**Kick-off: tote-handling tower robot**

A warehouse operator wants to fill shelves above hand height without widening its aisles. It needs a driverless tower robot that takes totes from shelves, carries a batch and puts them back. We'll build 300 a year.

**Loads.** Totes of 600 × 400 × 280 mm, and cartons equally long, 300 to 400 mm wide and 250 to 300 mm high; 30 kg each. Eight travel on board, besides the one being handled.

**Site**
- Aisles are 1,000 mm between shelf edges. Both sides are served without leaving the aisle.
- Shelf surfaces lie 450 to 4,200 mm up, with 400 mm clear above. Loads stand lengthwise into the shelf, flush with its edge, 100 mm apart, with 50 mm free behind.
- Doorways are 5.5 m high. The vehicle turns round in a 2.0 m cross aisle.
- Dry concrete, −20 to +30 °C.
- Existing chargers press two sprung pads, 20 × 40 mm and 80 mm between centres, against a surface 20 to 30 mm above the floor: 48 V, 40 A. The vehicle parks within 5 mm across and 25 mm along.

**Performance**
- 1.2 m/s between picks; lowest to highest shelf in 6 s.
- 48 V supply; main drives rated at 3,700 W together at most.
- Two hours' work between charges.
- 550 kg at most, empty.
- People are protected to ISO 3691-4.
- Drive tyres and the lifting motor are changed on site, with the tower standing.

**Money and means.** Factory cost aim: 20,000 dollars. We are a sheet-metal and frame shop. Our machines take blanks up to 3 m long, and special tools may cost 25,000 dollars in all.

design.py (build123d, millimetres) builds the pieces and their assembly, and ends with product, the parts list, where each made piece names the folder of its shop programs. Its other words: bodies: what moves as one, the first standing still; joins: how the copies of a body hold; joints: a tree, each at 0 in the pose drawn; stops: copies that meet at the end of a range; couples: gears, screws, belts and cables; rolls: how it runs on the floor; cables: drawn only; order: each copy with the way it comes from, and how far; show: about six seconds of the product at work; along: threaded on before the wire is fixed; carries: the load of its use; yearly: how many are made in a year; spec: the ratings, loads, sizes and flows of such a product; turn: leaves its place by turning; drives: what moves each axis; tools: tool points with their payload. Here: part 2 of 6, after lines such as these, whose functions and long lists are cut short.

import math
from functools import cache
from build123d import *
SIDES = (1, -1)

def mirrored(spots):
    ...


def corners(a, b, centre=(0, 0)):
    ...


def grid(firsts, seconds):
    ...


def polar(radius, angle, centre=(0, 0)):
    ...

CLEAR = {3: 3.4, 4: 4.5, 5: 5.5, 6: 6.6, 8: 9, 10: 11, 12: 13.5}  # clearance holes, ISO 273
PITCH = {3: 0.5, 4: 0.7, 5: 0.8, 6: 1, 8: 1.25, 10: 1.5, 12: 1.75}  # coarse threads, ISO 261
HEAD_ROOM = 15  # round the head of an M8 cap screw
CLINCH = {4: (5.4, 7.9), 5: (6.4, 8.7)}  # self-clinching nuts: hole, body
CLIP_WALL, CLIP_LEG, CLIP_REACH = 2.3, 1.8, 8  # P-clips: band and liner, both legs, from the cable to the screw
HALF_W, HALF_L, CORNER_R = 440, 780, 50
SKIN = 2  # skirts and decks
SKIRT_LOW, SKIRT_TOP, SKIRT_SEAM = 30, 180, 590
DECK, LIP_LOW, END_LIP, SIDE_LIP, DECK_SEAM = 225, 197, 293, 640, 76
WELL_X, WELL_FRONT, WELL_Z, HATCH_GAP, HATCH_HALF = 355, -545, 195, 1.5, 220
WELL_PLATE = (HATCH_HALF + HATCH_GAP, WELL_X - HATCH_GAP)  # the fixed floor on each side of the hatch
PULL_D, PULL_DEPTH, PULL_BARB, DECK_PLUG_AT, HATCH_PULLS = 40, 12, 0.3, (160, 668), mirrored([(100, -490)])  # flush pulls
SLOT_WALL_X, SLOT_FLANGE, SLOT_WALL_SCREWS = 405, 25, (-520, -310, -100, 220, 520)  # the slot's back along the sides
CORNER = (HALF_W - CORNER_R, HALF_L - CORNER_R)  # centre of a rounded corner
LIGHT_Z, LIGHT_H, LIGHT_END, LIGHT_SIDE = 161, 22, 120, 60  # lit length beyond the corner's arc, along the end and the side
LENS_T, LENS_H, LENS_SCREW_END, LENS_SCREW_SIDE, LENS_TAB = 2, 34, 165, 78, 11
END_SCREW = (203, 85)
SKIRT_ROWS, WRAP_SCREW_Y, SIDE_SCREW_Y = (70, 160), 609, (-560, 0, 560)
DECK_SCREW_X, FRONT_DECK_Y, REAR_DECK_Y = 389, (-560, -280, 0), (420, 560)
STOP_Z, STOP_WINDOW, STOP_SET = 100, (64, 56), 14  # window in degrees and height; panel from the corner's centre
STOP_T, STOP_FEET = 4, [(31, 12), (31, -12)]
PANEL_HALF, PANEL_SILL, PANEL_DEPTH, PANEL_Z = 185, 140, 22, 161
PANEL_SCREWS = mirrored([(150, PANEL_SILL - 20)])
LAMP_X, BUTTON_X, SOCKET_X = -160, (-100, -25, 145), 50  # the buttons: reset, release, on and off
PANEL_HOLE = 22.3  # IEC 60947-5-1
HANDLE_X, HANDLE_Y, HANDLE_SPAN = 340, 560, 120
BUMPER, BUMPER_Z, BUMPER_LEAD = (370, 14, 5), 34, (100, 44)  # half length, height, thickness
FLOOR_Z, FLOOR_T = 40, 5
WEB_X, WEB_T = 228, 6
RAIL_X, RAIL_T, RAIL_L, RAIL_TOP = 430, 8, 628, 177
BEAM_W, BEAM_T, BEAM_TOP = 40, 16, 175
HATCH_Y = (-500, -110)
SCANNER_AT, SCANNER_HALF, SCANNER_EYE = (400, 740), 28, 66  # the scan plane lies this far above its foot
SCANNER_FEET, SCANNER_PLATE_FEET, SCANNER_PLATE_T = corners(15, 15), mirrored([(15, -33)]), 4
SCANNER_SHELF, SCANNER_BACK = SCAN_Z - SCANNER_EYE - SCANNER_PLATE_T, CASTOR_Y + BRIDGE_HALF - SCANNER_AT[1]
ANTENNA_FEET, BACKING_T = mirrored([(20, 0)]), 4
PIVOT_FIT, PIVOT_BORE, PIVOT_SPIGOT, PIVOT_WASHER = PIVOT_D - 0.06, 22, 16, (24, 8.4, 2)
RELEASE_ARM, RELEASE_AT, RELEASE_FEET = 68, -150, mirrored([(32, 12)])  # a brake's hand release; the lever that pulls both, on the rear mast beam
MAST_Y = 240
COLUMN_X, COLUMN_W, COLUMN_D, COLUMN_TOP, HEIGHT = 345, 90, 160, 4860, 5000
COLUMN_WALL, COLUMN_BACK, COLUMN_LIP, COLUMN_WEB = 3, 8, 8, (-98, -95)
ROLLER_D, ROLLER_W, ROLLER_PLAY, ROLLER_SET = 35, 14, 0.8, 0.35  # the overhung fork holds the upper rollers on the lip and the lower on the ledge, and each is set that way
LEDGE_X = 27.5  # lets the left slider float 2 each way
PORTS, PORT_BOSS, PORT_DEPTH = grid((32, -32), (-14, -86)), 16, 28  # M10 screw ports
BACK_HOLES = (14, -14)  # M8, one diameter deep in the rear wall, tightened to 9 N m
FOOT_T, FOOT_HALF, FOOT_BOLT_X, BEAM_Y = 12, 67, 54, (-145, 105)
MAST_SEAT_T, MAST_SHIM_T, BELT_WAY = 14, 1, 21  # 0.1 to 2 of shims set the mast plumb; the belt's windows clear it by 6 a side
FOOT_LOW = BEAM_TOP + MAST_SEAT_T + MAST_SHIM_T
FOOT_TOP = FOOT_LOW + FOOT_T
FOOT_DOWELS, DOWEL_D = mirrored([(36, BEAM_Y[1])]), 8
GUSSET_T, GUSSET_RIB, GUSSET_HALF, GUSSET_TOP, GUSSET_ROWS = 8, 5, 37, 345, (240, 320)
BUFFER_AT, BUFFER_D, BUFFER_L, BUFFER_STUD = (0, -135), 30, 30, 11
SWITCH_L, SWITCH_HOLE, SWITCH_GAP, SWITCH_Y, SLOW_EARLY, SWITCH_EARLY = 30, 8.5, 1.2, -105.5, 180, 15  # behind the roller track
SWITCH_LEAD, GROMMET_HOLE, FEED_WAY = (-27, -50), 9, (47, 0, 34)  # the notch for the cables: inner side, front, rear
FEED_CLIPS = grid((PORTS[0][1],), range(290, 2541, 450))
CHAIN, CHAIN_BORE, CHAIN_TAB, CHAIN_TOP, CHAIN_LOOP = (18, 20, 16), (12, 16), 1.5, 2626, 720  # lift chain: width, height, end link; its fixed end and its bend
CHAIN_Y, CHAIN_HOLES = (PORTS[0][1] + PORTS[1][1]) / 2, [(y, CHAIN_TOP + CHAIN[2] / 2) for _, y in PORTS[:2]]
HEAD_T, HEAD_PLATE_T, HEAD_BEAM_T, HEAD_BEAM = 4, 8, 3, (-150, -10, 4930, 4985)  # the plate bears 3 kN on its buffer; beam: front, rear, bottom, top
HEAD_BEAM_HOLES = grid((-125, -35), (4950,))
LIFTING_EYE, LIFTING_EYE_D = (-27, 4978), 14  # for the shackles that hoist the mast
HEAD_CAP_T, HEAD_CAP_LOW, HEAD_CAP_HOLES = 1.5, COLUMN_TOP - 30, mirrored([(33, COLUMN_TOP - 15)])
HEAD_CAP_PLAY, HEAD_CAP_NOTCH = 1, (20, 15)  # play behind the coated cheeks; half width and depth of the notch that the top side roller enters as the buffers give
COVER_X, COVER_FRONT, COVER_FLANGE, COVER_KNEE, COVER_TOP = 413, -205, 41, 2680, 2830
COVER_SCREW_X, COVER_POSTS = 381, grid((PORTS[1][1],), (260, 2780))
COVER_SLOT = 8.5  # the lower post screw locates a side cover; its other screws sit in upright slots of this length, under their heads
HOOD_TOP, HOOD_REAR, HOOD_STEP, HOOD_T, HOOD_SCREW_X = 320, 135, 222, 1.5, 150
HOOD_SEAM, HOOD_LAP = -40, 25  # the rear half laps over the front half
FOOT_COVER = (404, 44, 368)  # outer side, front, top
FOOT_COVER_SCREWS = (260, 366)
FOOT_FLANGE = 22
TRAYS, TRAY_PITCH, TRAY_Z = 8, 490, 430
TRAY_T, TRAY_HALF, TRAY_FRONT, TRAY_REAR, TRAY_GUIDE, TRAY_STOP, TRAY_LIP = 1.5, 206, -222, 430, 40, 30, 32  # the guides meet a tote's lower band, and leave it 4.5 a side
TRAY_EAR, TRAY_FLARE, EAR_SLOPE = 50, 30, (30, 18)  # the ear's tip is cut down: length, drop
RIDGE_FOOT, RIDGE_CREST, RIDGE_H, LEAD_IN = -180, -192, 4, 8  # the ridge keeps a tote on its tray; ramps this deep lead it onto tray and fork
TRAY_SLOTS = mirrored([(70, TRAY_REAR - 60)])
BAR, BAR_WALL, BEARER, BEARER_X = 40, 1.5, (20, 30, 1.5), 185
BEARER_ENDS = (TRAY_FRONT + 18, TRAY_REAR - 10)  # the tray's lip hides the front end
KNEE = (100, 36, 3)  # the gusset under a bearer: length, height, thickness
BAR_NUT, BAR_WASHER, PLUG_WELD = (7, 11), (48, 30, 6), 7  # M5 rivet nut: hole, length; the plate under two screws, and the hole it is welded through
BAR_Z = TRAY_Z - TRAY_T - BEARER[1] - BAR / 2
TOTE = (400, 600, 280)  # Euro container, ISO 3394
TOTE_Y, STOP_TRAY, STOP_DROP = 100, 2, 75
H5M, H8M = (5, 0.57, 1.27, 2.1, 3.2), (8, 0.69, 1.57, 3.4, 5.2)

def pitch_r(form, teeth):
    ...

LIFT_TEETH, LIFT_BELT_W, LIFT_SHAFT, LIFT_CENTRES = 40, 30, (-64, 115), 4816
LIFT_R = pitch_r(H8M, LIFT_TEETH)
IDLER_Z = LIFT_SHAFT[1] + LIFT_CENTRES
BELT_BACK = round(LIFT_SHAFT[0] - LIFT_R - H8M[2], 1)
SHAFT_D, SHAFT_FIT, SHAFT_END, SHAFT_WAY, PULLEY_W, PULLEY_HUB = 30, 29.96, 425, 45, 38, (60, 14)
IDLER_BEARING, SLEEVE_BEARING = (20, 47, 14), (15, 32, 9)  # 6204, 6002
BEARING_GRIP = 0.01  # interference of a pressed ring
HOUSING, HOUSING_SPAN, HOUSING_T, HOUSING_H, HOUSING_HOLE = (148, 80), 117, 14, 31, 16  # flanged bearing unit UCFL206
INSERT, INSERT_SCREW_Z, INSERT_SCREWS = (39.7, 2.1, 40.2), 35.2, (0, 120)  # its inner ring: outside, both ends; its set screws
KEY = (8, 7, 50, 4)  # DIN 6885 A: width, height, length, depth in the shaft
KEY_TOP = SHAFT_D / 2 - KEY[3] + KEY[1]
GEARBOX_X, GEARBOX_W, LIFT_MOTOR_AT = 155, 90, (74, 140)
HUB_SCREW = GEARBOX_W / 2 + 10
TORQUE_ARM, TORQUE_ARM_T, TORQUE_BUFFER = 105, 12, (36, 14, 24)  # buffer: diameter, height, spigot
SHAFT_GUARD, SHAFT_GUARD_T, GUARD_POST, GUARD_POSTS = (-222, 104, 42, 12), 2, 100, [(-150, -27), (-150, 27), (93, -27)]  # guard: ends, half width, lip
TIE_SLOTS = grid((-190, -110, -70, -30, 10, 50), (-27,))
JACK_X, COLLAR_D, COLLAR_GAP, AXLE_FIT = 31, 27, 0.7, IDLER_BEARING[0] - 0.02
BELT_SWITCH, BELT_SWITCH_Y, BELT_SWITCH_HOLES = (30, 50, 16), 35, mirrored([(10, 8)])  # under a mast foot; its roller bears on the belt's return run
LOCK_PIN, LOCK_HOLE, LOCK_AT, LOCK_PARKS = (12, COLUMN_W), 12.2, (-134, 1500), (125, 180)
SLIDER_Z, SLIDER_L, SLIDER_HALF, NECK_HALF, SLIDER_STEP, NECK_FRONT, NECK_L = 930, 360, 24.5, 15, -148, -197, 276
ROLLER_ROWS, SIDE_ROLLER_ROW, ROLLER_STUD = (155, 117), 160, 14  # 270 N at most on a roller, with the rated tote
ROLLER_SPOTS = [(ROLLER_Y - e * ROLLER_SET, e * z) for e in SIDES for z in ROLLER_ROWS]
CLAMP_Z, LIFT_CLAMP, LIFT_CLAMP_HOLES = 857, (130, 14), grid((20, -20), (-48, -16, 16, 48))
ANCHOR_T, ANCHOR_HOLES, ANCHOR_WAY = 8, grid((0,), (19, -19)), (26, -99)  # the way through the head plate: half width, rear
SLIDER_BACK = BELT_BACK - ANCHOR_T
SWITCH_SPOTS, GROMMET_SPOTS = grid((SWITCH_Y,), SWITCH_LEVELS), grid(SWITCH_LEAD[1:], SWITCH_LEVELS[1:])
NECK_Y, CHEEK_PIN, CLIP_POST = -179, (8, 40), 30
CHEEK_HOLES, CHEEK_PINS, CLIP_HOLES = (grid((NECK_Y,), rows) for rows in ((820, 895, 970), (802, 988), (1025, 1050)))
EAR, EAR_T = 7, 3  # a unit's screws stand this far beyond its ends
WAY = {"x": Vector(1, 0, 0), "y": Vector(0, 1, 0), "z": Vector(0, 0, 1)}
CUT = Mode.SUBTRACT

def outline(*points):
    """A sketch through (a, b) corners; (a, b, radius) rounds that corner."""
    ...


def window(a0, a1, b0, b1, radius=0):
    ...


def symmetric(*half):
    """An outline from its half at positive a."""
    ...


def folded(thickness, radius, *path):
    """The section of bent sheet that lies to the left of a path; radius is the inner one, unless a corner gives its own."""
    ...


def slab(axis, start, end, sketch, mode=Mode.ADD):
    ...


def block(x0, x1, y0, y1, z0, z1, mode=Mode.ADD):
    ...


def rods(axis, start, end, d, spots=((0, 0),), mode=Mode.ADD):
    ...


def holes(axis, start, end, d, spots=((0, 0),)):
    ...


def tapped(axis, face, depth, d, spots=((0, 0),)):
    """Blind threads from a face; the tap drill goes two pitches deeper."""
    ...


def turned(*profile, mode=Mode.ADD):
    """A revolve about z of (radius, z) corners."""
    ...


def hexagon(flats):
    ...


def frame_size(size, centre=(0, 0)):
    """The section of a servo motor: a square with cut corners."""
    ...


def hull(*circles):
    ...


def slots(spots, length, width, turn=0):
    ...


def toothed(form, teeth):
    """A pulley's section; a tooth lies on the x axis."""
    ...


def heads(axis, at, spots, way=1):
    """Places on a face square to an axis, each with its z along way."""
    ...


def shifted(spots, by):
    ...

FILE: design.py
def make_pivot_pin():
    """A swing arm's pivot or its stop. Its shoulder, at z = 0, bears on the web."""
    r, length = PIVOT_FIT / 2, RAIL_X + RAIL_T - WEB_X - WEB_T - 0.5
    spigot, end = PIVOT_SPIGOT / 2 - 0.02, 0.5 - WEB_T
    with BuildPart() as pin:
        turned((0, end), (spigot - 0.5, end), (spigot, end + 0.5), (spigot, 0), (r - 0.5, 0), (r, 0.5), (r, length - 1), (r - 1, length), (0, length))
        tapped("z", end, 16, 8)
        tapped("z", length, -16, 8)  # for a puller
    return pin.part


def make_release_lever():
    """Pulls both wheel brakes open by Bowden cables, and latches; drawn closed, as one solid with its base"""
    with BuildPart() as lever:
        slab("z", 0, EAR_T, window(-40, 40, -18, 19, 4))
        block(-20, 20, -18, 15, 0, 32)
        slab("y", -6, 6, outline((-14, 32), (0, 32), (12, 44, 8), (95, 44, 3), (95, 54, 3), (8, 54, 16)))
        holes("z", 0, EAR_T, CLEAR[5], RELEASE_FEET)
    return lever.part


# ================================================================ Skirts, decks and lights
def end_skirt():
    """The front or rear skirt as it lies at +y, with a stop button's window in the corner at -x."""
    x, y, low, top = HALF_W, HALF_L, LIGHT_Z - LIGHT_H / 2, LIGHT_Z + LIGHT_H / 2
    slab("z", SKIRT_LOW, SKIRT_TOP, folded(SKIN, CORNER_R - SKIN, (x, SKIRT_SEAM), (x, y), (-x, y), (-x, SKIRT_SEAM)))
    for s in SIDES:
        block(s * (CORNER[0] - LIGHT_END), s * x, CORNER[1] - LIGHT_SIDE, y, low, top, CUT)
    centre = (-CORNER[0], CORNER[1])
    slab("z", STOP_Z - STOP_WINDOW[1] / 2, STOP_Z + STOP_WINDOW[1] / 2, outline(centre, *[polar(2 * CORNER_R, 135 + s * STOP_WINDOW[0] / 2, centre) for s in SIDES]), CUT)
    holes("y", y - SKIN, y, CLEAR[5], mirrored([END_SCREW]) + [BUMPER_LEAD])
    holes("y", y - SKIN, y, CLEAR[4], mirrored([(CORNER[0] - LENS_SCREW_END, LIGHT_Z)]))
    holes("x", -x, x, CLEAR[5], grid((WRAP_SCREW_Y,), SKIRT_ROWS))
    holes("x", -x, x, CLEAR[4], [(CORNER[1] - LENS_SCREW_SIDE, LIGHT_Z)])


def make_front_skirt():
    with BuildPart() as skirt:
        end_skirt()
    return skirt.part


def make_rear_skirt():
    with BuildPart() as skirt:
        end_skirt()
        slab("y", HALF_L - SKIN, HALF_L, window(-PANEL_HALF, PANEL_HALF, PANEL_SILL, SKIRT_TOP + 10, 5), CUT)
        holes("y", HALF_L - SKIN, HALF_L, CLEAR[4], PANEL_SCREWS)
    return skirt.part


def make_side_skirt():
    with BuildPart() as skirt:
        slab("z", -SKIN / 2, SKIN / 2, window(1 - SKIRT_SEAM, SKIRT_SEAM - 1, SKIRT_LOW, SKIRT_TOP, 2))
        holes("z", -SKIN, SKIN, CLEAR[5], grid(SIDE_SCREW_Y, SKIRT_ROWS))
    return skirt.part


def slot_wall():
    """The back of the scan slot along one side: it keeps fingers from the wheel and carries the decks"""
    rail, top, end = RAIL_X + RAIL_T, DECK - SKIN, SKIRT_SEAM - 1
    slab("y", -end, end, folded(SKIN, SKIN, (rail, RAIL_TOP + SKIN), (SLOT_WALL_X, RAIL_TOP + SKIN), (SLOT_WALL_X, top), (SLOT_WALL_X - SLOT_FLANGE, top)))
    block(0, COLUMN_X + FOOT_HALF + 1, MAST_Y + BEAM_Y[0] - BEAM_W / 2 - 2, MAST_Y + BEAM_Y[1] + BEAM_W / 2 + 2, FOOT_LOW - 1, top, CUT)  # for a mast foot
    for y in BEAM_Y:  # for its seats; the lip between them guards the lift pulley
        block(0, COLUMN_X + FOOT_HALF + 1, MAST_Y + y - BEAM_W / 2 - 2, MAST_Y + y + BEAM_W / 2 + 2, RAIL_TOP, top, CUT)
    slab("z", RAIL_TOP, RAIL_TOP + SKIN, slots(grid((rail,), SLOT_WALL_SCREWS), RAIL_T + CLEAR[4], CLEAR[4]), CUT)
    holes("z", top - SKIN, top, CLINCH[5][0], grid((DECK_SCREW_X,), FRONT_DECK_Y + REAR_DECK_Y))


def make_right_slot_wall():
    with BuildPart() as wall:
        slot_wall()
    return wall.part


def make_left_slot_wall():
    with BuildPart() as wall:
        slot_wall()
        mirror(about=Plane.YZ, mode=Mode.REPLACE)
    return wall.part


def round_corner(inset, end, side):
    """A path round a corner's centre, whose x points out of the corner: end and side are the straights beyond the arc."""
    r = CORNER_R - inset
    return polar(end, -135, polar(r, -45)), (r * math.sqrt(2), 0), polar(side, 135, polar(r, 45))


LENS_HOLES = [Rot(0, 0, -45) * heads("x", CORNER_R, [(-LENS_SCREW_END, 0)])[0], Rot(0, 0, 45) * heads("x", CORNER_R, [(LENS_SCREW_SIDE, 0)])[0]]


def make_light_lens(drilled=True):
    ramp = SKIN + 1  # the lit band's ends slope, so that it leaves the mould
    with BuildPart() as lens:
        slab("z", -LENS_H / 2, LENS_H / 2, folded(LENS_T, CORNER_R - SKIN - LENS_T, *round_corner(SKIN, LENS_SCREW_END + LENS_TAB, LENS_SCREW_SIDE + LENS_TAB)))
        a, tip, b = round_corner(0, LIGHT_END - 0.5 - ramp, LIGHT_SIDE - 0.5 - ramp)
        c, root, d = round_corner(SKIN, LIGHT_END - 0.5, LIGHT_SIDE - 0.5)
        slab("z", -LIGHT_H / 2, LIGHT_H / 2, outline(a, (*tip, CORNER_R), b, d, (*root, CORNER_R - SKIN), c))
        with BuildLine() as way:
            FilletPolyline(*round_corner(0, 200, 200), radius=CORNER_R)
        band, draft = LIGHT_H / 2 - 0.3, 0.1
        section = symmetric((band - draft, 0), (band, SKIN), (LENS_H / 2, SKIN), (LENS_H / 2 - draft, SKIN + LENS_T))
        sweep(Plane(round_corner(0, 200, 200)[0], x_dir=(0, 0, -1), z_dir=(1, 1, 0)) * section, way.line, mode=Mode.INTERSECT)
        if drilled:
            with Locations(*LENS_HOLES):
                Cylinder(CLEAR[4] / 2, 20, mode=CUT)
    return lens.part


def make_led_strip():
    with BuildPart() as strip:
        slab("z", -6, 6, folded(2, CORNER_R - SKIN - LENS_T - 2, *round_corner(SKIN + LENS_T, LIGHT_END, LIGHT_SIDE)))
    return strip.part


def deck_lips(way, seam):
    """The turned-down edges of the deck at the end toward way; the corners stay open for the scanners."""
    x, y = HALF_W, HALF_L
    slab("x", -END_LIP, END_LIP, folded(SKIN, SKIN, *[(way * y, LIP_LOW), (way * y, DECK), (way * (y - 20), DECK)][::way]))
    for s in SIDES:
        slab("y", seam, way * SIDE_LIP, folded(SKIN, SKIN, *[(s * x, LIP_LOW), (s * x, DECK), (s * (x - 20), DECK)][::s]))


def deck_edge(way):
    """One half of the deck's outer edge, from the side lip round the corner to the end lip, with the bends' reliefs."""
    x, y, back = HALF_W, HALF_L, 3 * SKIN
    return [(a, way * b, r) for a, b, r in [(x - back, SIDE_LIP, 0), (x - back, SIDE_LIP + 3, 0), (x, SIDE_LIP + 3, 0), (x, y, CORNER_R), (END_LIP + 3, y, 0), (END_LIP + 3, y - back, 0)]]


def make_front_deck():
    low, seam, back = DECK - SKIN, DECK_SEAM - 1, 3 * SKIN
    with BuildPart() as deck:
        slab("z", low, DECK, symmetric((WELL_X + back, WELL_FRONT - SKIN - HATCH_GAP), (WELL_X + back, seam), (HALF_W - back, seam), *deck_edge(-1)))
        deck_lips(-1, seam)
        for s in SIDES:  # the well's walls
            slab("y", WELL_FRONT + 0.5, seam, folded(SKIN, SKIN, *[(s * (WELL_X + 20), DECK), (s * WELL_X, DECK), (s * WELL_X, WELL_Z - SKIN)][::s]))
        holes("z", low, DECK, CLEAR[5], mirrored(grid((DECK_SCREW_X,), FRONT_DECK_Y)))
        holes("z", low, DECK, PULL_D, [(-DECK_PLUG_AT[0], -DECK_PLUG_AT[1])])  # over the computer's sockets
    return deck.part


HOOD_FRONT = -COLUMN_D - 2
HOOD_FEET = mirrored([(HOOD_SCREW_X, MAST_Y + HOOD_FRONT - 13)]), mirrored([(HOOD_SCREW_X, MAST_Y + HOOD_REAR + 13)])
HOOD_LAP_SCREWS = mirrored([(HOOD_SCREW_X, MAST_Y + HOOD_SEAM + HOOD_LAP / 2)])
FOOT_COVER_FEET = mirrored([(x, MAST_Y + HOOD_REAR + 13) for x in FOOT_COVER_SCREWS])
HANDLE_HOLES = grid((HANDLE_X, -HANDLE_X), (HANDLE_Y + HANDLE_SPAN / 2, HANDLE_Y - HANDLE_SPAN / 2))


def make_rear_deck():
    low, step, rear = DECK - SKIN, MAST_Y + FOOT_COVER[1], MAST_Y + HOOD_REAR - 7
    with BuildPart() as deck:
        slab("z", low, DECK, symmetric((398, rear, 5), (398, step), (COVER_X + 1, step), (COVER_X + 1, DECK_SEAM), (HALF_W - 3 * SKIN, DECK_SEAM), *deck_edge(1)))
        deck_lips(1, DECK_SEAM)
        holes("z", low, DECK, CLEAR[5], mirrored(grid((DECK_SCREW_X,), REAR_DECK_Y)))
        holes("z", low, DECK, PULL_D, [DECK_PLUG_AT])  # over the battery's isolator
        holes("z", low, DECK, CLEAR[6], HANDLE_HOLES)
        holes("z", low, DECK, CLINCH[4][0], HOOD_FEET[1] + FOOT_COVER_FEET)
    return deck.part


def well_floor(half):
    slab("x", -half, half, folded(SKIN, SKIN, (DECK_SEAM - 2, WELL_Z), (WELL_FRONT, WELL_Z), (WELL_FRONT, DECK)))


def make_hatch():
    with BuildPart() as hatch:
        well_floor(HATCH_HALF)
        holes("z", WELL_Z - SKIN, WELL_Z, CLEAR[5], grid((END_SCREW[0], -END_SCREW[0]), HATCH_Y))
        holes("z", WELL_Z - SKIN, WELL_Z, CLINCH[4][0], HOOD_FEET[0])
        holes("z", WELL_Z - SKIN, WELL_Z, PULL_D, HATCH_PULLS)
    return hatch.part


def make_well_plate():
    with BuildPart() as plate:
        well_floor((WELL_PLATE[1] - WELL_PLATE[0]) / 2)
        holes("z", WELL_Z - SKIN, WELL_Z, CLEAR[5], grid((0,), HATCH_Y))
    return plate.part


def make_flush_pull():
    """A closed cup with a lip for a finger; its flange lies on z = 0, and a bead snaps under the sheet."""
    r, floor = PULL_D / 2, 1.5 - PULL_DEPTH
    with BuildPart() as pull:
        turned((0, -PULL_DEPTH), (r - 1, -PULL_DEPTH), (r + PULL_BARB, -SKIN - 0.6), (r - 0.1, -SKIN - 0.1), (r - 0.1, 0), (r + 3, 0), (r + 2, 1.5),
               (r - 6, 1.5), (r - 6, -0.5), (r - 1.5, -0.5), (r - 2.2, floor), (0, floor))
    return pull.part


def make_hood():
    """The front half, which slides out toward the fork."""
    half, front, rear, lap = COLUMN_X - COLUMN_W / 2 - 2, MAST_Y + HOOD_FRONT, MAST_Y + FOOT_COVER[1] - 1, MAST_Y + HOOD_SEAM + HOOD_LAP
    with BuildPart() as hood:
        slab("x", -half, half, folded(HOOD_T, SKIN, (rear, HOOD_TOP), (front, HOOD_TOP), (front, WELL_Z + HOOD_T), (front - FOOT_FLANGE, WELL_Z + HOOD_T)))
        slab("z", HOOD_TOP - HOOD_T, HOOD_TOP, window(7 - HOOD_STEP, HOOD_STEP - 7, lap, rear + 20, 5), CUT)
        for s in SIDES:  # clears the mast feet
            block(s * (COLUMN_X - FOOT_HALF - 3), s * half, front - FOOT_FLANGE, front + HOOD_T + SKIN, WELL_Z, FOOT_TOP + 2, CUT)
        holes("z", WELL_Z, WELL_Z + HOOD_T, CLEAR[4], HOOD_FEET[0])
        holes("z", HOOD_TOP - HOOD_T, HOOD_TOP, CLINCH[4][0], HOOD_LAP_SCREWS)
    return hood.part


def make_rear_hood():
    """Slides out under the lowest tray, and frees the lift's hand release and the battery."""
    half, rear, top = HOOD_STEP - 1, MAST_Y + HOOD_REAR, HOOD_TOP + HOOD_T
    with BuildPart() as hood:
        slab("x", -half, half, folded(HOOD_T, SKIN, (rear + FOOT_FLANGE, DECK + HOOD_T), (rear, DECK + HOOD_T), (rear, top), (MAST_Y + HOOD_SEAM, top)))
        holes("z", DECK, top, CLEAR[4], HOOD_FEET[1] + HOOD_LAP_SCREWS)
    return hood.part


def make_foot_cover():
    """Covers a mast gusset; x counts from its middle."""
    half, front, rear, top = (FOOT_COVER[0] - HOOD_STEP) / 2, MAST_Y + FOOT_COVER[1], MAST_Y + HOOD_REAR, FOOT_COVER[2]
    with BuildPart() as cover:
        slab("z", DECK + 6, top - 6, folded(HOOD_T, SKIN, (half, front), (half, rear), (-half, rear), (-half, front)))
        slab("x", 6 - half, half - 6, folded(HOOD_T, SKIN, (rear + FOOT_FLANGE, DECK + HOOD_T), (rear, DECK + HOOD_T), (rear, top), (front, top)))
        block(-half, half, front, rear - 6, top - HOOD_T, top)
        for s in SIDES:
            block(s * (half - HOOD_T), s * half, front, rear - 6, DECK, top - HOOD_T - 0.5)
        holes("z", DECK, DECK + HOOD_T, CLEAR[4], shifted(FOOT_COVER_FEET[:2], (-HOOD_STEP - half, 0)))
    return cover.part


def make_control_panel():
    face, skirt = HALF_L - PANEL_DEPTH, HALF_L - SKIN
    with BuildPart() as panel:
        slab("x", -PANEL_HALF - 15, PANEL_HALF + 15, folded(SKIN, SKIN, (skirt, PANEL_SCREWS[0][1] - 10), (skirt, PANEL_SILL), (face, PANEL_SILL), (face, SKIRT_TOP)))
        holes("y", face - SKIN, face, PANEL_HOLE, grid((LAMP_X, SOCKET_X, *BUTTON_X), (PANEL_Z,)))
        holes("y", skirt - SKIN, skirt, CLINCH[4][0], PANEL_SCREWS)
    return panel.part


def make_stop_bracket():
    with BuildPart() as bracket:
        slab("y", -25, 25, folded(STOP_T, STOP_T, (STOP_SET + 25, FLOOR_Z + STOP_T), (STOP_SET, FLOOR_Z + STOP_T), (STOP_SET, STOP_Z + 32)))
        holes("x", STOP_SET - STOP_T, STOP_SET, PANEL_HOLE, [(0, STOP_Z)])
        holes("z", FLOOR_Z, FLOOR_Z + STOP_T, CLEAR[5], STOP_FEET)
    return bracket.part


def make_scanner_plate():
    """An angle on the end of a castor bridge; its shelf lies on z = 0."""
    t, half, low = SCANNER_PLATE_T, SCANNER_HALF - 2, SCANNER_PLATE_FEET[0][1] - 15
    with BuildPart() as plate:
        slab("x", -half, half, folded(t, t, (half, t), (SCANNER_BACK, t), (SCANNER_BACK, low)))
        slab("z", low, t, symmetric((half, SCANNER_BACK), (half, half, 12)), Mode.INTERSECT)
        holes("z", 0, t, CLEAR[4], SCANNER_FEET)
        holes("y", SCANNER_BACK, SCANNER_BACK + t, CLEAR[5], SCANNER_PLATE_FEET)
    return plate.part


def make_scanner():
    """Its round front, the middle of its field, looks out of the corner."""
    h = SCANNER_HALF
    with BuildPart() as scanner:
        slab("z", 0, SCANNER_EYE - 11, outline((-h, -h, 8), (h, -h, 8), (h, h, h), (-h, h, 8)))
        turned((0, SCANNER_EYE - 11), (h - 3, SCANNER_EYE - 11), (h, SCANNER_EYE + 11), (h, SCANNER_EYE + 15, 2), (0, SCANNER_EYE + 15))
        holes("z", 0, 8, 4, SCANNER_FEET)
    return scanner.part


def make_antenna():
    with BuildPart() as antenna:
        slab("z", 0, SCANNER_PLATE_T, slots([(0, 0)], 56, 26))
        turned((0, 0), (12, 0), (9, 84, 6), (0, 84))
        holes("z", 0, SCANNER_PLATE_T, CLEAR[5], ANTENNA_FEET)
    return antenna.part


def make_bumper_strip():
    with BuildPart() as strip:
        slab("x", -BUMPER[0], BUMPER[0], outline((0, 0), (BUMPER[2], 0, 3), (BUMPER[2], BUMPER[1], 3), (0, BUMPER[1])))
    return strip.part


def make_handle():
    end = HANDLE_SPAN / 2
    with BuildPart() as handle:
        slab("x", -10, 10, symmetric((end + 10, 0), (end + 10, 46, 18)))
        slab("x", -10, 10, symmetric((end - 9, -1), (end - 9, 32, 8)), CUT)
        holes("z", 0, 12, 6, [(0, end), (0, -end)])
    return handle.part


def make_handle_backing():
    """Spreads a handle's pull under the deck."""
    end = HANDLE_SPAN / 2
    with BuildPart() as backing:
        slab("z", -BACKING_T, 0, window(-40, 14, -end - 15, end + 15, 8))
        holes("z", -BACKING_T, 0, CLEAR[6], [(0, end), (0, -end)])
    return backing.part


def panel_device(*front):
    """A 22 mm panel device: the profile of what stands in front of the panel, and its threaded body behind."""
    turned((0, -32), (10, -32), (10, -14), (11, -14), (11, 0), *front)


def make_push_button():
    with BuildPart() as button:
        panel_device((14, 0), (14, 2), (12, 4), (9, 4), (9, 3), (0, 3))
    return button.part


def make_signal_lamp():
    with BuildPart() as lamp:
        panel_device((14, 0), (14, 5), (11, 5), (11, 12, 6), (0, 12))
    return lamp.part


def make_service_socket():
    with BuildPart() as socket:
        panel_device((14, 0), (14, 1), (0, 1))
        slab("z", 0, 5, window(-14, 14, -14, 14, 3))
        block(-6, 6, -5, 5, -10, 5, CUT)
    return socket.part


def make_stop_button():
    with BuildPart() as body:
        panel_device((15, 0), (15, 9), (6.1, 9), (6.1, -8), (0, -8))
    return body.part


def make_stop_head():
    with BuildPart() as head:
        turned((0, -3), (6, -3), (6, 14), (16, 14), (18, 18), (18, 30, 8), (0, 30))
    return head.part


def make_panel_nut():
    with BuildPart() as nut:
        slab("z", 0, 5, hexagon(26))
        holes("z", 0, 5, 22)
    return nut.part


# ================================================================ Mast
BAR_LEVELS = [BAR_Z + TRAY_PITCH * k for k in range(TRAYS + 1)]
COVER_SCREWS = grid((COVER_SCREW_X, -COVER_SCREW_X), BAR_LEVELS[:5])


def column_section():
    """Roller channel in front, open by a slot; a closed box behind it takes the belt's return run."""
    w, inner, lip = COLUMN_W / 2, COLUMN_W / 2 - COLUMN_WALL, COLUMN_LIP - COLUMN_D
    slot, track, ledge = (ROLLER_D + ROLLER_PLAY) / 2, lip + ROLLER_D + ROLLER_PLAY, LEDGE_X
    with BuildSketch() as section:
        add(symmetric((w, 0, 4), (w, -COLUMN_D, 4), (slot, -COLUMN_D, 1), (slot, lip, 1), (inner, lip, 1), (inner, track, 1), (ledge, track, 1),
                      (ledge, track + 5, 1), (inner, track + 5, 2), (inner, COLUMN_WEB[0], 2)))
        (x, rear), (_, front), r = *PORTS[:2], PORT_BOSS / 2
        add(symmetric((x - r, -COLUMN_BACK, 0.4), (x - r, rear - r, r), (inner, rear - r, 2), (inner, front + r, 2), (x - r, front + r, r), (x - r, COLUMN_WEB[1], 0.4)), mode=CUT)
        with Locations(*PORTS):
            Circle((10 - PITCH[10]) / 2, mode=CUT)
    return section.sketch


def make_column():
    w = COLUMN_W / 2
    with BuildPart() as column:
        slab("z", FOOT_TOP, COLUMN_TOP, column_section())
        holes("z", FOOT_TOP, FOOT_TOP + PORT_DEPTH, 10, PORTS)
        holes("z", COLUMN_TOP, COLUMN_TOP - PORT_DEPTH, 10, PORTS)
        holes("y", -COLUMN_BACK, 0, 8, grid(BACK_HOLES, (*GUSSET_ROWS, *BAR_LEVELS)))
        holes("y", -COLUMN_D, COLUMN_LIP - COLUMN_D, 5, HEAD_CAP_HOLES)
        for s in SIDES:
            holes("x", s * w, s * PORTS[0][0], 5, COVER_POSTS + FEED_CLIPS + CHAIN_HOLES)
        holes("x", -w, COLUMN_WALL - w, 8, SWITCH_SPOTS)  # M8 x 1
        holes("x", -w, COLUMN_WALL - w, GROMMET_HOLE, GROMMET_SPOTS)
        holes("x", -w, w, LOCK_HOLE, [LOCK_AT])
    return column.part

def make_mast_foot():
    with BuildPart() as foot:
        slab("z", FOOT_LOW, FOOT_TOP, window(-FOOT_HALF, FOOT_HALF, BEAM_Y[0] - BEAM_W / 2, BEAM_Y[1] + BEAM_W / 2, 8))
        slab("z", FOOT_LOW, FOOT_TOP, window(-BELT_WAY, BELT_WAY, LIFT_SHAFT[0] - LIFT_R - 5, LIFT_SHAFT[0] + LIFT_R + 5, 3), CUT)  # both runs of the belt
        for s in SIDES:  # cable ways
            slab("z", FOOT_LOW, FOOT_TOP, window(s * FEED_WAY[0], s * (FOOT_HALF + 20), *FEED_WAY[1:], 6), CUT)
        holes("z", FOOT_LOW, FOOT_TOP, CLEAR[10], PORTS + grid((FOOT_BOLT_X, -FOOT_BOLT_X), BEAM_Y))
        holes("z", FOOT_LOW, FOOT_TOP, DOWEL_D + 0.1, FOOT_DOWELS)
        holes("z", FOOT_LOW, FOOT_TOP, 8, [BUFFER_AT])
        holes("z", FOOT_LOW, FOOT_TOP, GROMMET_HOLE, [SWITCH_LEAD])
        holes("z", FOOT_LOW, FOOT_TOP, 4, [(x, BELT_SWITCH_Y - y) for x, y in BELT_SWITCH_HOLES])
    return foot.part


def make_gusset_plate():
    with BuildPart() as plate:
        slab("y", 0, GUSSET_T, window(-GUSSET_HALF, GUSSET_HALF, FOOT_TOP, GUSSET_TOP))
        holes("y", 0, GUSSET_T, CLEAR[8], grid(BACK_HOLES, GUSSET_ROWS))
    return plate.part


def make_gusset_rib():
    with BuildPart() as rib:
        slab("x", -GUSSET_RIB / 2, GUSSET_RIB / 2, outline((GUSSET_T, FOOT_TOP), (85, FOOT_TOP), (85, FOOT_TOP + 15, 5), (34, GUSSET_TOP, 5), (GUSSET_T, GUSSET_TOP)))
    return rib.part


def make_crossbar():
    end, h = COLUMN_X + COLUMN_W / 2, BAR / 2
    spots = mirrored([(COLUMN_X + x, 0) for x in BACK_HOLES])
    with BuildPart() as bar:
        slab("x", -end, end, window(0, BAR, -h, h, 2 * BAR_WALL))
        slab("x", -end, end, window(BAR_WALL, BAR - BAR_WALL, BAR_WALL - h, h - BAR_WALL, BAR_WALL), CUT)
        holes("y", 0, BAR_WALL, CLEAR[8], spots)
        holes("y", 0, BAR_WALL, PLUG_WELD, mirrored([(COLUMN_X, 0)]))
        holes("y", BAR - BAR_WALL, BAR, HEAD_ROOM, spots)  # pass the screws' heads and the driver
        holes("y", BAR - BAR_WALL, BAR, BAR_NUT[0], mirrored([(COVER_SCREW_X, 0)]))
    return bar.part


def make_bar_washer():
    """Plug-welded inside a crossbar's end, so that its thin wall isn't drawn round the screws."""
    w, h, t = BAR_WASHER
    with BuildPart() as plate:
        slab("z", 0, t, window(-w / 2, w / 2, -h / 2, h / 2, 3))
        holes("z", 0, t, CLEAR[8], grid(BACK_HOLES, (0,)))
    return plate.part


def make_cable_clip(d):
    """A P-clip whose screw stands at the origin; band and liner are one solid"""
    r, x = d / 2 + CLIP_WALL, -d / 2 - CLIP_REACH
    with BuildPart() as clip:
        slab("y", -6, 6, outline((6, 0), (6, CLIP_LEG), (x + r, CLIP_LEG), (x + r, 2 * r, r), (x - r, 2 * r, r), (x - r, 0, r)))
        holes("y", -6, 6, d, [(x, r)])
        holes("z", 0, CLIP_LEG, 5.3)
    return clip.part


def chain_end(tab, spots):
    """The end link of a lift chain, which hangs from its face at y = 0; its tab lies on z = 0."""
    w, h, length = CHAIN
    slab("z", 0, CHAIN_TAB, tab)
    block(-h / 2, h / 2, 0, length, 0, CHAIN_TAB + w)
    slab("y", 0, length, Pos(0, CHAIN_TAB + w / 2) * window(-CHAIN_BORE[1] / 2, CHAIN_BORE[1] / 2, -CHAIN_BORE[0] / 2, CHAIN_BORE[0] / 2, 1), CUT)
    holes("z", 0, CHAIN_TAB, CLEAR[5], spots)


CHAIN_HEAD, CHAIN_R = CLIP_HOLES[0][1] - CHAIN[2] - 8, (CHAIN_Y - NECK_Y) / 2  # where the chain meets the carriage; its bend


def make_fixed_chain_end():
    spots = shifted(CHAIN_HOLES, (-CHAIN_Y, -CHAIN_TOP))
    with BuildPart() as link_end:
        chain_end(window(spots[1][0] - 7, spots[0][0] + 7, 0, CHAIN[2], 3), spots)
    return link_end.part


def make_moving_chain_end():
    spots = shifted(CLIP_HOLES, (-NECK_Y, -CHAIN_HEAD))
    with BuildPart() as link_end:
        chain_end(symmetric((CHAIN[1] / 2, 0), (CHAIN[1] / 2, spots[1][1] + 8, 3)), spots)
    return link_end.part


def make_tube_plug(w, h, wall):
    """The tube ends at z = 0."""
    a, b = w / 2 - wall + 0.03, h / 2 - wall + 0.03
    with BuildPart() as plug:
        slab("z", 0, 1.5, window(-w / 2, w / 2, -h / 2, h / 2, 2 * wall))
        slab("z", -5, 0, window(-a, a, -b, b, wall))
        slab("z", -5, 0, window(2 - a, a - 2, 2 - b, b - 2), CUT)
    return plug.part


def make_grommet():
    with BuildPart() as grommet:
        turned((2, -2.5), (4.3, -2.5), (4.9, -0.8), (4.9, 0), (GROMMET_HOLE / 2, 0), (GROMMET_HOLE / 2, COLUMN_WALL), (6, COLUMN_WALL), (6, COLUMN_WALL + 1.5), (2, COLUMN_WALL + 1.5))
    return grommet.part


def make_tray_bearer():
    w, h, t = BEARER
    with BuildPart() as bearer:
        slab("y", *BEARER_ENDS, window(-w / 2, w / 2, -h, 0, 2 * t))
        slab("y", *BEARER_ENDS, window(t - w / 2, w / 2 - t, t - h, -t, t), CUT)
    return bearer.part


def make_tray_gusset():
    """Stands behind a crossbar, under a bearer at z = 0."""
    length, height, t = KNEE
    with BuildPart() as gusset:
        slab("x", -t / 2, t / 2, outline((0, 0), (0, -height), (5, -height), (length, -5), (length, 0)))
    return gusset.part


def make_tray():
    """Its floor's top is z = 0."""
    t, x, knee, back = TRAY_T, TRAY_HALF, TRAY_FRONT + TRAY_EAR, 5
    with BuildPart() as tray:
        block(back - x, x - back, knee + 6, TRAY_REAR - back, -t, 0)
        slab("x", back - x, x - back, folded(t, SKIN, (RIDGE_FOOT + 20, 0), (RIDGE_FOOT, 0), (RIDGE_CREST, RIDGE_H), (TRAY_FRONT, RIDGE_H - LEAD_IN), (TRAY_FRONT, -TRAY_LIP)))
        slab("x", back - x, x - back, folded(t, SKIN, (TRAY_REAR - 20, -t), (TRAY_REAR, -t), (TRAY_REAR, TRAY_STOP)))
        for s in SIDES:  # side guides, whose front ends flare
            slab("y", knee + 6, TRAY_REAR - back, folded(t, SKIN, *[(s * (x - 20), -t), (s * x, -t), (s * x, TRAY_GUIDE)][::s]))
            ear = polar(TRAY_EAR, TRAY_FLARE - 90, (x, knee))
            slab("z", 4, TRAY_GUIDE, folded(t, SKIN, *[(s * ear[0], ear[1]), (s * x, knee), (s * x, knee + 20)][::s]))
            way = Vector(s * (ear[0] - x), ear[1] - knee).normalized()
            tip = outline((TRAY_EAR - EAR_SLOPE[0], TRAY_GUIDE), (TRAY_EAR + EAR_SLOPE[0], TRAY_GUIDE - 2 * EAR_SLOPE[1]), (TRAY_EAR + EAR_SLOPE[0], TRAY_GUIDE))
            extrude(Plane((s * x, knee, 0), x_dir=way, z_dir=way.cross(WAY["z"])) * tip, amount=2 * t, both=True, mode=CUT)
        slab("z", -t, 0, slots(TRAY_SLOTS, 60, 40), CUT)
    return tray.part


def make_stop_hanger():
    """Hangs under the third tray's bearers; the top of its flange is z = 0."""
    face, half = TRAY_REAR - 12, BEARER_X + 25
    with BuildPart() as hanger:
        slab("x", -half, half, folded(STOP_T, STOP_T, (face, -STOP_DROP - 32), (face, 0), (face - 32, 0)))
        for s in SIDES:
            slab("y", face - STOP_T, face, outline((s * 32, -STOP_DROP - 40), (s * (half + 5), -STOP_DROP - 40), (s * (half + 5), -25), (s * 32, -25, 10)), CUT)
        holes("y", face - STOP_T, face, PANEL_HOLE, [(0, -STOP_DROP)])
    return hanger.part


def make_tote():
    w, l, h = TOTE[0] / 2, TOTE[1] / 2, TOTE[2]
    with BuildPart() as tote:
        slab("z", 0, 12, window(22 - w, w - 22, 26 - l, l - 26, 10))
        slab("z", 12, h, window(14 - w, w - 14, 22 - l, l - 22, 12))
        slab("z", h - 38, h, window(-w, w, -l, l, 14))
        slab("z", 32, 42, window(-w, w, -l, l, 14))
        for x, y in corners(w - 32, l - 11):  # corner ribs
            block(x - 6, x + 6, y - 11, y + 11, 42, h - 38)
        for s in SIDES:  # a short rib under the rim at each end
            block(-3, 3, s * (l - 22), s * (l - 10), h - 85, h - 38)
        for x, y in grid((w - 7, 7 - w), (45 - l, -90, 90, l - 45)):
            block(x - 7, x + 7, y - 4, y + 4, 42, h - 38)
        slab("z", 15, h, window(17 - w, w - 17, 25 - l, l - 25, 9), CUT)
    return tote.part


def side_cover(s):
    inner, rear = COVER_X - COVER_FLANGE, BAR + SKIN
    slab("z", DECK + 1, COVER_TOP, folded(SKIN, 2 * SKIN, *[(s * inner, COVER_FRONT), (s * COVER_X, COVER_FRONT), (s * COVER_X, rear), (s * inner, rear)][::s]))
    slab("x", s * inner, s * COVER_X, outline((COVER_FRONT, COVER_KNEE), (COVER_FRONT + 8, COVER_KNEE), (-COLUMN_D, COVER_TOP), (COVER_FRONT, COVER_TOP)), CUT)
    slab("y", BAR, rear, window(s * (inner - 10), s * (inner + 12), DECK - 10, GUSSET_TOP + 5, 3), CUT)  # clears the gusset
    slab("y", BAR, rear, slots(grid((s * COVER_SCREW_X,), BAR_LEVELS[:5]), COVER_SLOT, CLEAR[5], 90), CUT)
    holes("x", s * (COVER_X - SKIN), s * COVER_X, CLEAR[5], COVER_POSTS[:1])
    slab("x", s * (COVER_X - SKIN), s * COVER_X, slots(COVER_POSTS[1:], COVER_SLOT, CLEAR[5], 90), CUT)


def make_right_side_cover():
    with BuildPart() as cover:
        side_cover(1)
    return cover.part


def make_left_side_cover():
    with BuildPart() as cover:
        side_cover(-1)
    return cover.part


def make_head_plate():
    w, top, y = COLUMN_W / 2, COLUMN_TOP + HEAD_PLATE_T, LIFT_SHAFT[0]
    with BuildPart() as plate:
        slab("z", COLUMN_TOP, top, window(-w, w, -COLUMN_D, 0))
        slab("z", COLUMN_TOP, top, symmetric((ANCHOR_WAY[0], SLIDER_BACK - 1, 1), (*ANCHOR_WAY, 1), (BELT_WAY, ANCHOR_WAY[1], 1), (BELT_WAY, y + LIFT_R + 5, 3)), CUT)  # the belt and its anchor
        holes("z", COLUMN_TOP, top, CLEAR[10], PORTS)
        holes("z", COLUMN_TOP, top, 8, [BUFFER_AT])
    return plate.part


def make_head_cheek():
    t, base, top, y = HEAD_T / 2, COLUMN_TOP + HEAD_PLATE_T, HEIGHT - HEAD_CAP_T, LIFT_SHAFT[0]
    with BuildPart() as cheek:
        slab("x", -t, t, outline((-COLUMN_D, base), (0, base), (0, top, 4), (-COLUMN_D, top, 4)))
        slab("x", -t, t, window(y - 10.2, y + 10.2, IDLER_Z - 22, top + 30, 10), CUT)  # the axle rises here as the belt is tightened
        holes("x", -t, t, CLEAR[6], HEAD_BEAM_HOLES)
        holes("x", -t, t, LIFTING_EYE_D, [LIFTING_EYE])
    return cheek.part


def make_head_cap():
    w, t, (half, depth) = COLUMN_W / 2, HEAD_CAP_T, HEAD_CAP_NOTCH
    front, rear = -COLUMN_D - t, HEAD_CAP_PLAY + t
    with BuildPart() as cap:
        slab("x", -w, w, folded(t, SKIN, (rear, COLUMN_TOP - 10), (rear, HEIGHT), (front, HEIGHT), (front, HEAD_CAP_LOW)))
        slab("y", front, -COLUMN_D, window(-half, half, HEAD_CAP_LOW - depth, HEAD_CAP_LOW + depth, 3), CUT)
        slab("y", front, -COLUMN_D, slots(HEAD_CAP_HOLES, COVER_SLOT, CLEAR[5], 90), CUT)
    return cap.part


def make_head_beam():
    front, rear, low, top = HEAD_BEAM
    end, t = COLUMN_X - COLUMN_W / 2, HEAD_BEAM_T
    with BuildPart() as beam:
        slab("x", 7 - end, end - 7, folded(t, 4, (rear, low), (rear, top), (front, top), (front, low)))
        slab("y", front + 10, rear - 10, folded(t, 4, (end, low + 5), (end, top), (-end, top), (-end, low + 5)))
        holes("x", -end, end, CLEAR[6], HEAD_BEAM_HOLES)
    return beam.part


# ================================================================ Lift drive
PULLEY_SCREW = (PULLEY_W + PULLEY_HUB[1]) / 2
KEY_SEATS = (COLUMN_X - PULLEY_HUB[1] / 2, PULLEY_HUB[1] / 2 - COLUMN_X, GEARBOX_X + HUB_SCREW + 6 - KEY[2] / 2)


def make_lift_shaft():
    """Along z. It has no shoulder, and its keyway, which faces +x, runs from end to end."""
    r = SHAFT_FIT / 2
    with BuildPart() as shaft:
        turned((0, -SHAFT_END), (r - 1.5, -SHAFT_END), (r, 1.5 - SHAFT_END), (r, SHAFT_END - 1.5), (r - 1.5, SHAFT_END), (0, SHAFT_END))
        block(SHAFT_D / 2 - KEY[3], SHAFT_D, -KEY[0] / 2, KEY[0] / 2, -SHAFT_END, SHAFT_END, CUT)
    return shaft.part


def make_key():
    with BuildPart() as key:
        slab("x", 0, KEY[1], slots([(0, 0)], KEY[2], KEY[0], 90))
    return key.part


def flanged_pulley(form, teeth, width, flange):
    rim = 2 * pitch_r(form, teeth) + 1.2 * form[0] - 1.5
    slab("z", flange - width / 2, width / 2 - flange, toothed(form, teeth))
    for s in SIDES:
        rods("z", s * (width / 2 - flange), s * width / 2, round(rim))


def keyed_bore(start, end, screw):
    """Slides on the lift shaft; a set screw bears on the key."""
    holes("z", start, end, SHAFT_D + 0.02)
    block(0, KEY_TOP + 0.3, -KEY[0] / 2, KEY[0] / 2, start, end, CUT)
    holes("x", 0, PULLEY_HUB[0] / 2, 6, [(0, screw)])


def make_lift_pulley():
    top = PULLEY_W / 2 + PULLEY_HUB[1]
    with BuildPart() as pulley:
        flanged_pulley(H8M, LIFT_TEETH, PULLEY_W, 2)
        rods("z", PULLEY_W / 2, top, PULLEY_HUB[0])
        keyed_bore(-PULLEY_W / 2, top, PULLEY_SCREW)
    return pulley.part


def tube(outside, bore, length):
    with BuildPart() as part:
        r, b = outside / 2, bore / 2
        turned((b + 0.3, 0), (r - 0.3, 0), (r, 0.3), (r, length - 0.3), (r - 0.3, length), (b + 0.3, length), (b, length - 0.3), (b, 0.3))
    return part.part


def washer(outside, bore, thickness):
    with BuildPart() as part:
        rods("z", 0, thickness, outside)
        holes("z", 0, thickness, bore)
    return part.part


def make_shaft_housing():
    """The cast housing with the outer ring that swivels in it; its back lies on z = 0."""
    r, ear = HOUSING[1] / 2, (HOUSING[0] - HOUSING_SPAN) / 2
    with BuildPart() as housing:
        for s in SIDES:
            slab("z", 0, HOUSING_T, hull(((0, 0), r), ((s * HOUSING_SPAN / 2, 0), ear)))
        turned((0, HOUSING_T), (r - 2, HOUSING_T), (r - 3, HOUSING_H), (30, HOUSING_H), (30, HOUSING_H - 3.5), (0, HOUSING_H - 3.5))
        rods("y", 0, r + 8, 7, [(0, 23)])  # grease nipple
        holes("z", 0, 7, 68)
        holes("z", 0, HOUSING_H, INSERT[0] + 0.1)
        holes("z", 0, HOUSING_T, HOUSING_HOLE, mirrored([(HOUSING_SPAN / 2, 0)]))
    return housing.part


INSERT_HOLES = [Rot(0, 0, turn) * heads("x", SHAFT_FIT / 2, [(0, INSERT_SCREW_Z)])[0] for turn in INSERT_SCREWS]


def make_shaft_bearing_inner():
    with BuildPart() as insert:
        rods("z", *INSERT[1:], INSERT[0])
        holes("z", *INSERT[1:], SHAFT_D)
        with Locations(*INSERT_HOLES):
            Cylinder(3, 12, mode=CUT)
    return insert.part


def make_belt_switch():
    """Its back lies on z = 0. The taut belt holds its plunger in; drawn so, as one solid"""
    (w, length, h), reach, roller = BELT_SWITCH, BELT_SWITCH_Y - (2 * LIFT_SHAFT[0] - BELT_BACK), 12
    with BuildPart() as switch:
        slab("z", 0, h, window(-w / 2, w / 2, -length / 2, length / 2, 2))
        rods("y", length / 2, reach - roller / 2, 10, [(0, h / 2)])
        rods("x", -3, 3, roller, [(reach - roller / 2, h / 2)])
        holes("z", 0, h, CLEAR[4], BELT_SWITCH_HOLES)
    return switch.part


def make_lock_pin():
    """Its shoulder lies on z = 0; balls and button are left out"""
    r, end = LOCK_PIN[0] / 2, -LOCK_PIN[1] - 11
    with BuildPart() as pin:
        turned((0, end), (r - 1, end), (r, end + 1), (r, 0), (8.5, 0), (8.5, 3), (0, 3))
        slab("z", 3, 21, slots([(0, 0)], 50, 19))
    return pin.part


def make_inner_ring(size):
    with BuildPart() as part:
        rods("z", 0, size[2], size[0] + 0.32 * (size[1] - size[0]))
        holes("z", 0, size[2], size[0])
    return part.part


def make_outer_ring(size):
    with BuildPart() as part:
        rods("z", 0, size[2], size[1])
        holes("z", 0, size[2], size[0] + 0.32 * (size[1] - size[0]) + 0.1)
    return part.part


def make_lift_gearmotor():
    """15:1 helical gearbox with a 1.5 kW servo, 12 N m brake and multi-turn encoder; it rides on the shaft, at the origin, and only its torque arm is held."""
    w, arm = GEARBOX_W / 2, FLOOR_Z + TORQUE_BUFFER[1] - LIFT_SHAFT[1]
    with BuildPart() as drive:
        slab("x", -w, w, hull(((0, 0), 58), (LIFT_MOTOR_AT, 58)))
        slab("z", arm, arm + TORQUE_ARM_T, symmetric((22, 0), (22, TORQUE_ARM + 22, 20)))
        slab("x", -6, 6, outline((0, arm), (TORQUE_ARM - 25, arm), (TORQUE_ARM - 25, arm + TORQUE_ARM_T), (50, 0)))
        slab("x", -w - 14, -w, Pos(*LIFT_MOTOR_AT) * window(-55, 55, -55, 55, 8))
        slab("x", -w - 170, -w - 14, frame_size(110, LIFT_MOTOR_AT))
        rods("x", -w - 215, -w - 170, 104, [LIFT_MOTOR_AT])  # brake
        block(-w - 200, -w - 188, LIFT_MOTOR_AT[0], LIFT_MOTOR_AT[0] + 70, LIFT_MOTOR_AT[1] - 4, LIFT_MOTOR_AT[1] + 4)  # its hand release
        slab("x", w, w + 15, Pos(*LIFT_MOTOR_AT) * hexagon(17))  # for a ratchet that winds the carriage up
        rods("x", -w - 245, -w - 215, 80, [LIFT_MOTOR_AT])  # encoder
        rods("x", -w - 257, -w - 245, 20, shifted([(-18, 0), (18, 0)], LIFT_MOTOR_AT))
        holes("x", -w, w, 50.2)
        holes("z", arm, arm + TORQUE_ARM_T, TORQUE_BUFFER[2], [(0, TORQUE_ARM)])
    return drive.part


def make_torque_buffer():
    """One of a pair that grips the torque arm; its steel washer is z = 0."""
    d, height, spigot = TORQUE_BUFFER
    with BuildPart() as buffer:
        turned((5.25, 0), (d / 2, 0), (d / 2, height), (spigot / 2, height), (spigot / 2, height + TORQUE_ARM_T / 2 - 1), (spigot / 2 - 1, height + TORQUE_ARM_T / 2), (5.25, height + TORQUE_ARM_T / 2))
    return buffer.part


def make_shaft_guard():
    """Bridges the lift shaft; every cable that crosses it is tied down here. It lies on z = 0."""
    (left, right, half, lip), t = SHAFT_GUARD, SHAFT_GUARD_T
    with BuildPart() as guard:
        slab("x", left, right, folded(t, t, (half, t - lip), (half, t), (-half, t), (-half, t - lip)))
        holes("z", 0, t, CLEAR[5], GUARD_POSTS)
        slab("z", 0, t, slots(TIE_SLOTS, 8, 4, 90), CUT)
    return guard.part


def make_lift_output():
    start, end = -GEARBOX_W / 2 - 3, HUB_SCREW + 7
    with BuildPart() as hub:
        rods("z", start, end, 50)
        keyed_bore(start, end, HUB_SCREW)
    return hub.part


def make_lift_belt():
    """Open toothed belt whose ends meet in the clamp; drawn closed and without its teeth"""
    with BuildPart() as belt:
        for r, mode in ((LIFT_R + H8M[2], Mode.ADD), (LIFT_R - H8M[1], CUT)):
            slab("z", -LIFT_BELT_W / 2, LIFT_BELT_W / 2, hull(((0, 0), r), ((LIFT_CENTRES, 0), r)), mode)
    return belt.part


def make_head_pulley():
    w = PULLEY_W / 2
    with BuildPart() as pulley:
        flanged_pulley(H8M, LIFT_TEETH, PULLEY_W, 2)
        holes("z", -w, w, IDLER_BEARING[1] - 6)
        for s in SIDES:
            holes("z", s * w, s * (w - IDLER_BEARING[2]), IDLER_BEARING[1] - BEARING_GRIP)
    return pulley.part


def make_head_axle():
    r, w = AXLE_FIT / 2, COLUMN_W / 2 - 0.5
    with BuildPart() as axle:
        turned((0, -w), (r - 1, -w), (r, 1 - w), (r, w - 1), (r - 1, w), (0, w))
        holes("y", -r, r, 8, [(0, JACK_X), (0, -JACK_X)])
    return axle.part


def make_axle_collar():
    length = COLUMN_W / 2 - HEAD_T - PULLEY_W / 2 - COLLAR_GAP
    with BuildPart() as collar:
        add(tube(COLLAR_D, IDLER_BEARING[0] + 0.1, length))
        holes("y", -14, 14, CLEAR[8], [(0, JACK_X - PULLEY_W / 2)])
    return collar.part


def make_buffer():
    with BuildPart() as buffer:
        turned((0, -BUFFER_STUD), (4, -BUFFER_STUD), (4, 0), (BUFFER_D / 2, 0), (BUFFER_D / 2, BUFFER_L, 2), (0, BUFFER_L))
    return buffer.part


def make_proximity_switch():
    """M8 inductive switch; its sensing face is z = 0."""
    with BuildPart() as switch:
        turned((0, -SWITCH_L), (4, -SWITCH_L), (4, 0), (0, 0))
    return switch.part


# ================================================================ Carriage
def slider_neck():
    return window(-NECK_HALF, NECK_HALF, -NECK_L / 2, NECK_L / 2, 3)


def make_slider():
    """Runs in a column's channel; z counts from its middle."""
    h, w = SLIDER_L / 2, SLIDER_HALF
    with BuildPart() as slider:
        block(-w, w, SLIDER_STEP, SLIDER_BACK, -h, h)
        slab("y", NECK_FRONT, SLIDER_STEP, slider_neck())
        for s in SIDES:
            tapped("x", s * w, -s * (ROLLER_STUD + 1), 10, ROLLER_SPOTS)
            tapped("x", s * NECK_HALF, -s * 10, 5, shifted(CLIP_HOLES, (0, -SLIDER_Z)))
        tapped("y", SLIDER_STEP, ROLLER_STUD + 1, 10, grid((0,), (SIDE_ROLLER_ROW, -SIDE_ROLLER_ROW)))
        holes("y", NECK_FRONT, SLIDER_BACK, CLEAR[8], shifted(ANCHOR_HOLES, (0, CLAMP_Z - SLIDER_Z)))
        holes("x", -NECK_HALF, NECK_HALF, 10, shifted(CHEEK_HOLES, (0, -SLIDER_Z)))
        holes("x", -NECK_HALF, NECK_HALF, CHEEK_PIN[0], shifted(CHEEK_PINS, (0, -SLIDER_Z)))
    return slider.part


def make_spring_pin(d, length):
    """ISO 8752, as it sits in its hole below z = 0."""
    r, bore = d / 2, 0.31 * d
    with BuildPart() as pin:
        turned((bore, 0), (r - 0.3, 0), (r, -1.5), (r, 1.5 - length), (r - 0.3, -length), (bore, -length))
        block(0, r, -0.45, 0.45, -length, 0, CUT)
    return pin.part


def make_roller_stud():
    with BuildPart() as stud:
        turned((0, -ROLLER_STUD), (5, -ROLLER_STUD), (5, 0), (9, 0), (9, 1.4), (7, 1.4), (7, 1.5 + ROLLER_W), (0, 1.5 + ROLLER_W))
        slab("z", ROLLER_W - 4, 1.5 + ROLLER_W, hexagon(6), CUT)
    return stud.part


def make_roller():
    with BuildPart() as roller:
        turned((7.05, 1.5), (ROLLER_D / 2, 1.5, 1.5), (ROLLER_D / 2, 1.5 + ROLLER_W, 1.5), (7.05, 1.5 + ROLLER_W))
    return roller.part
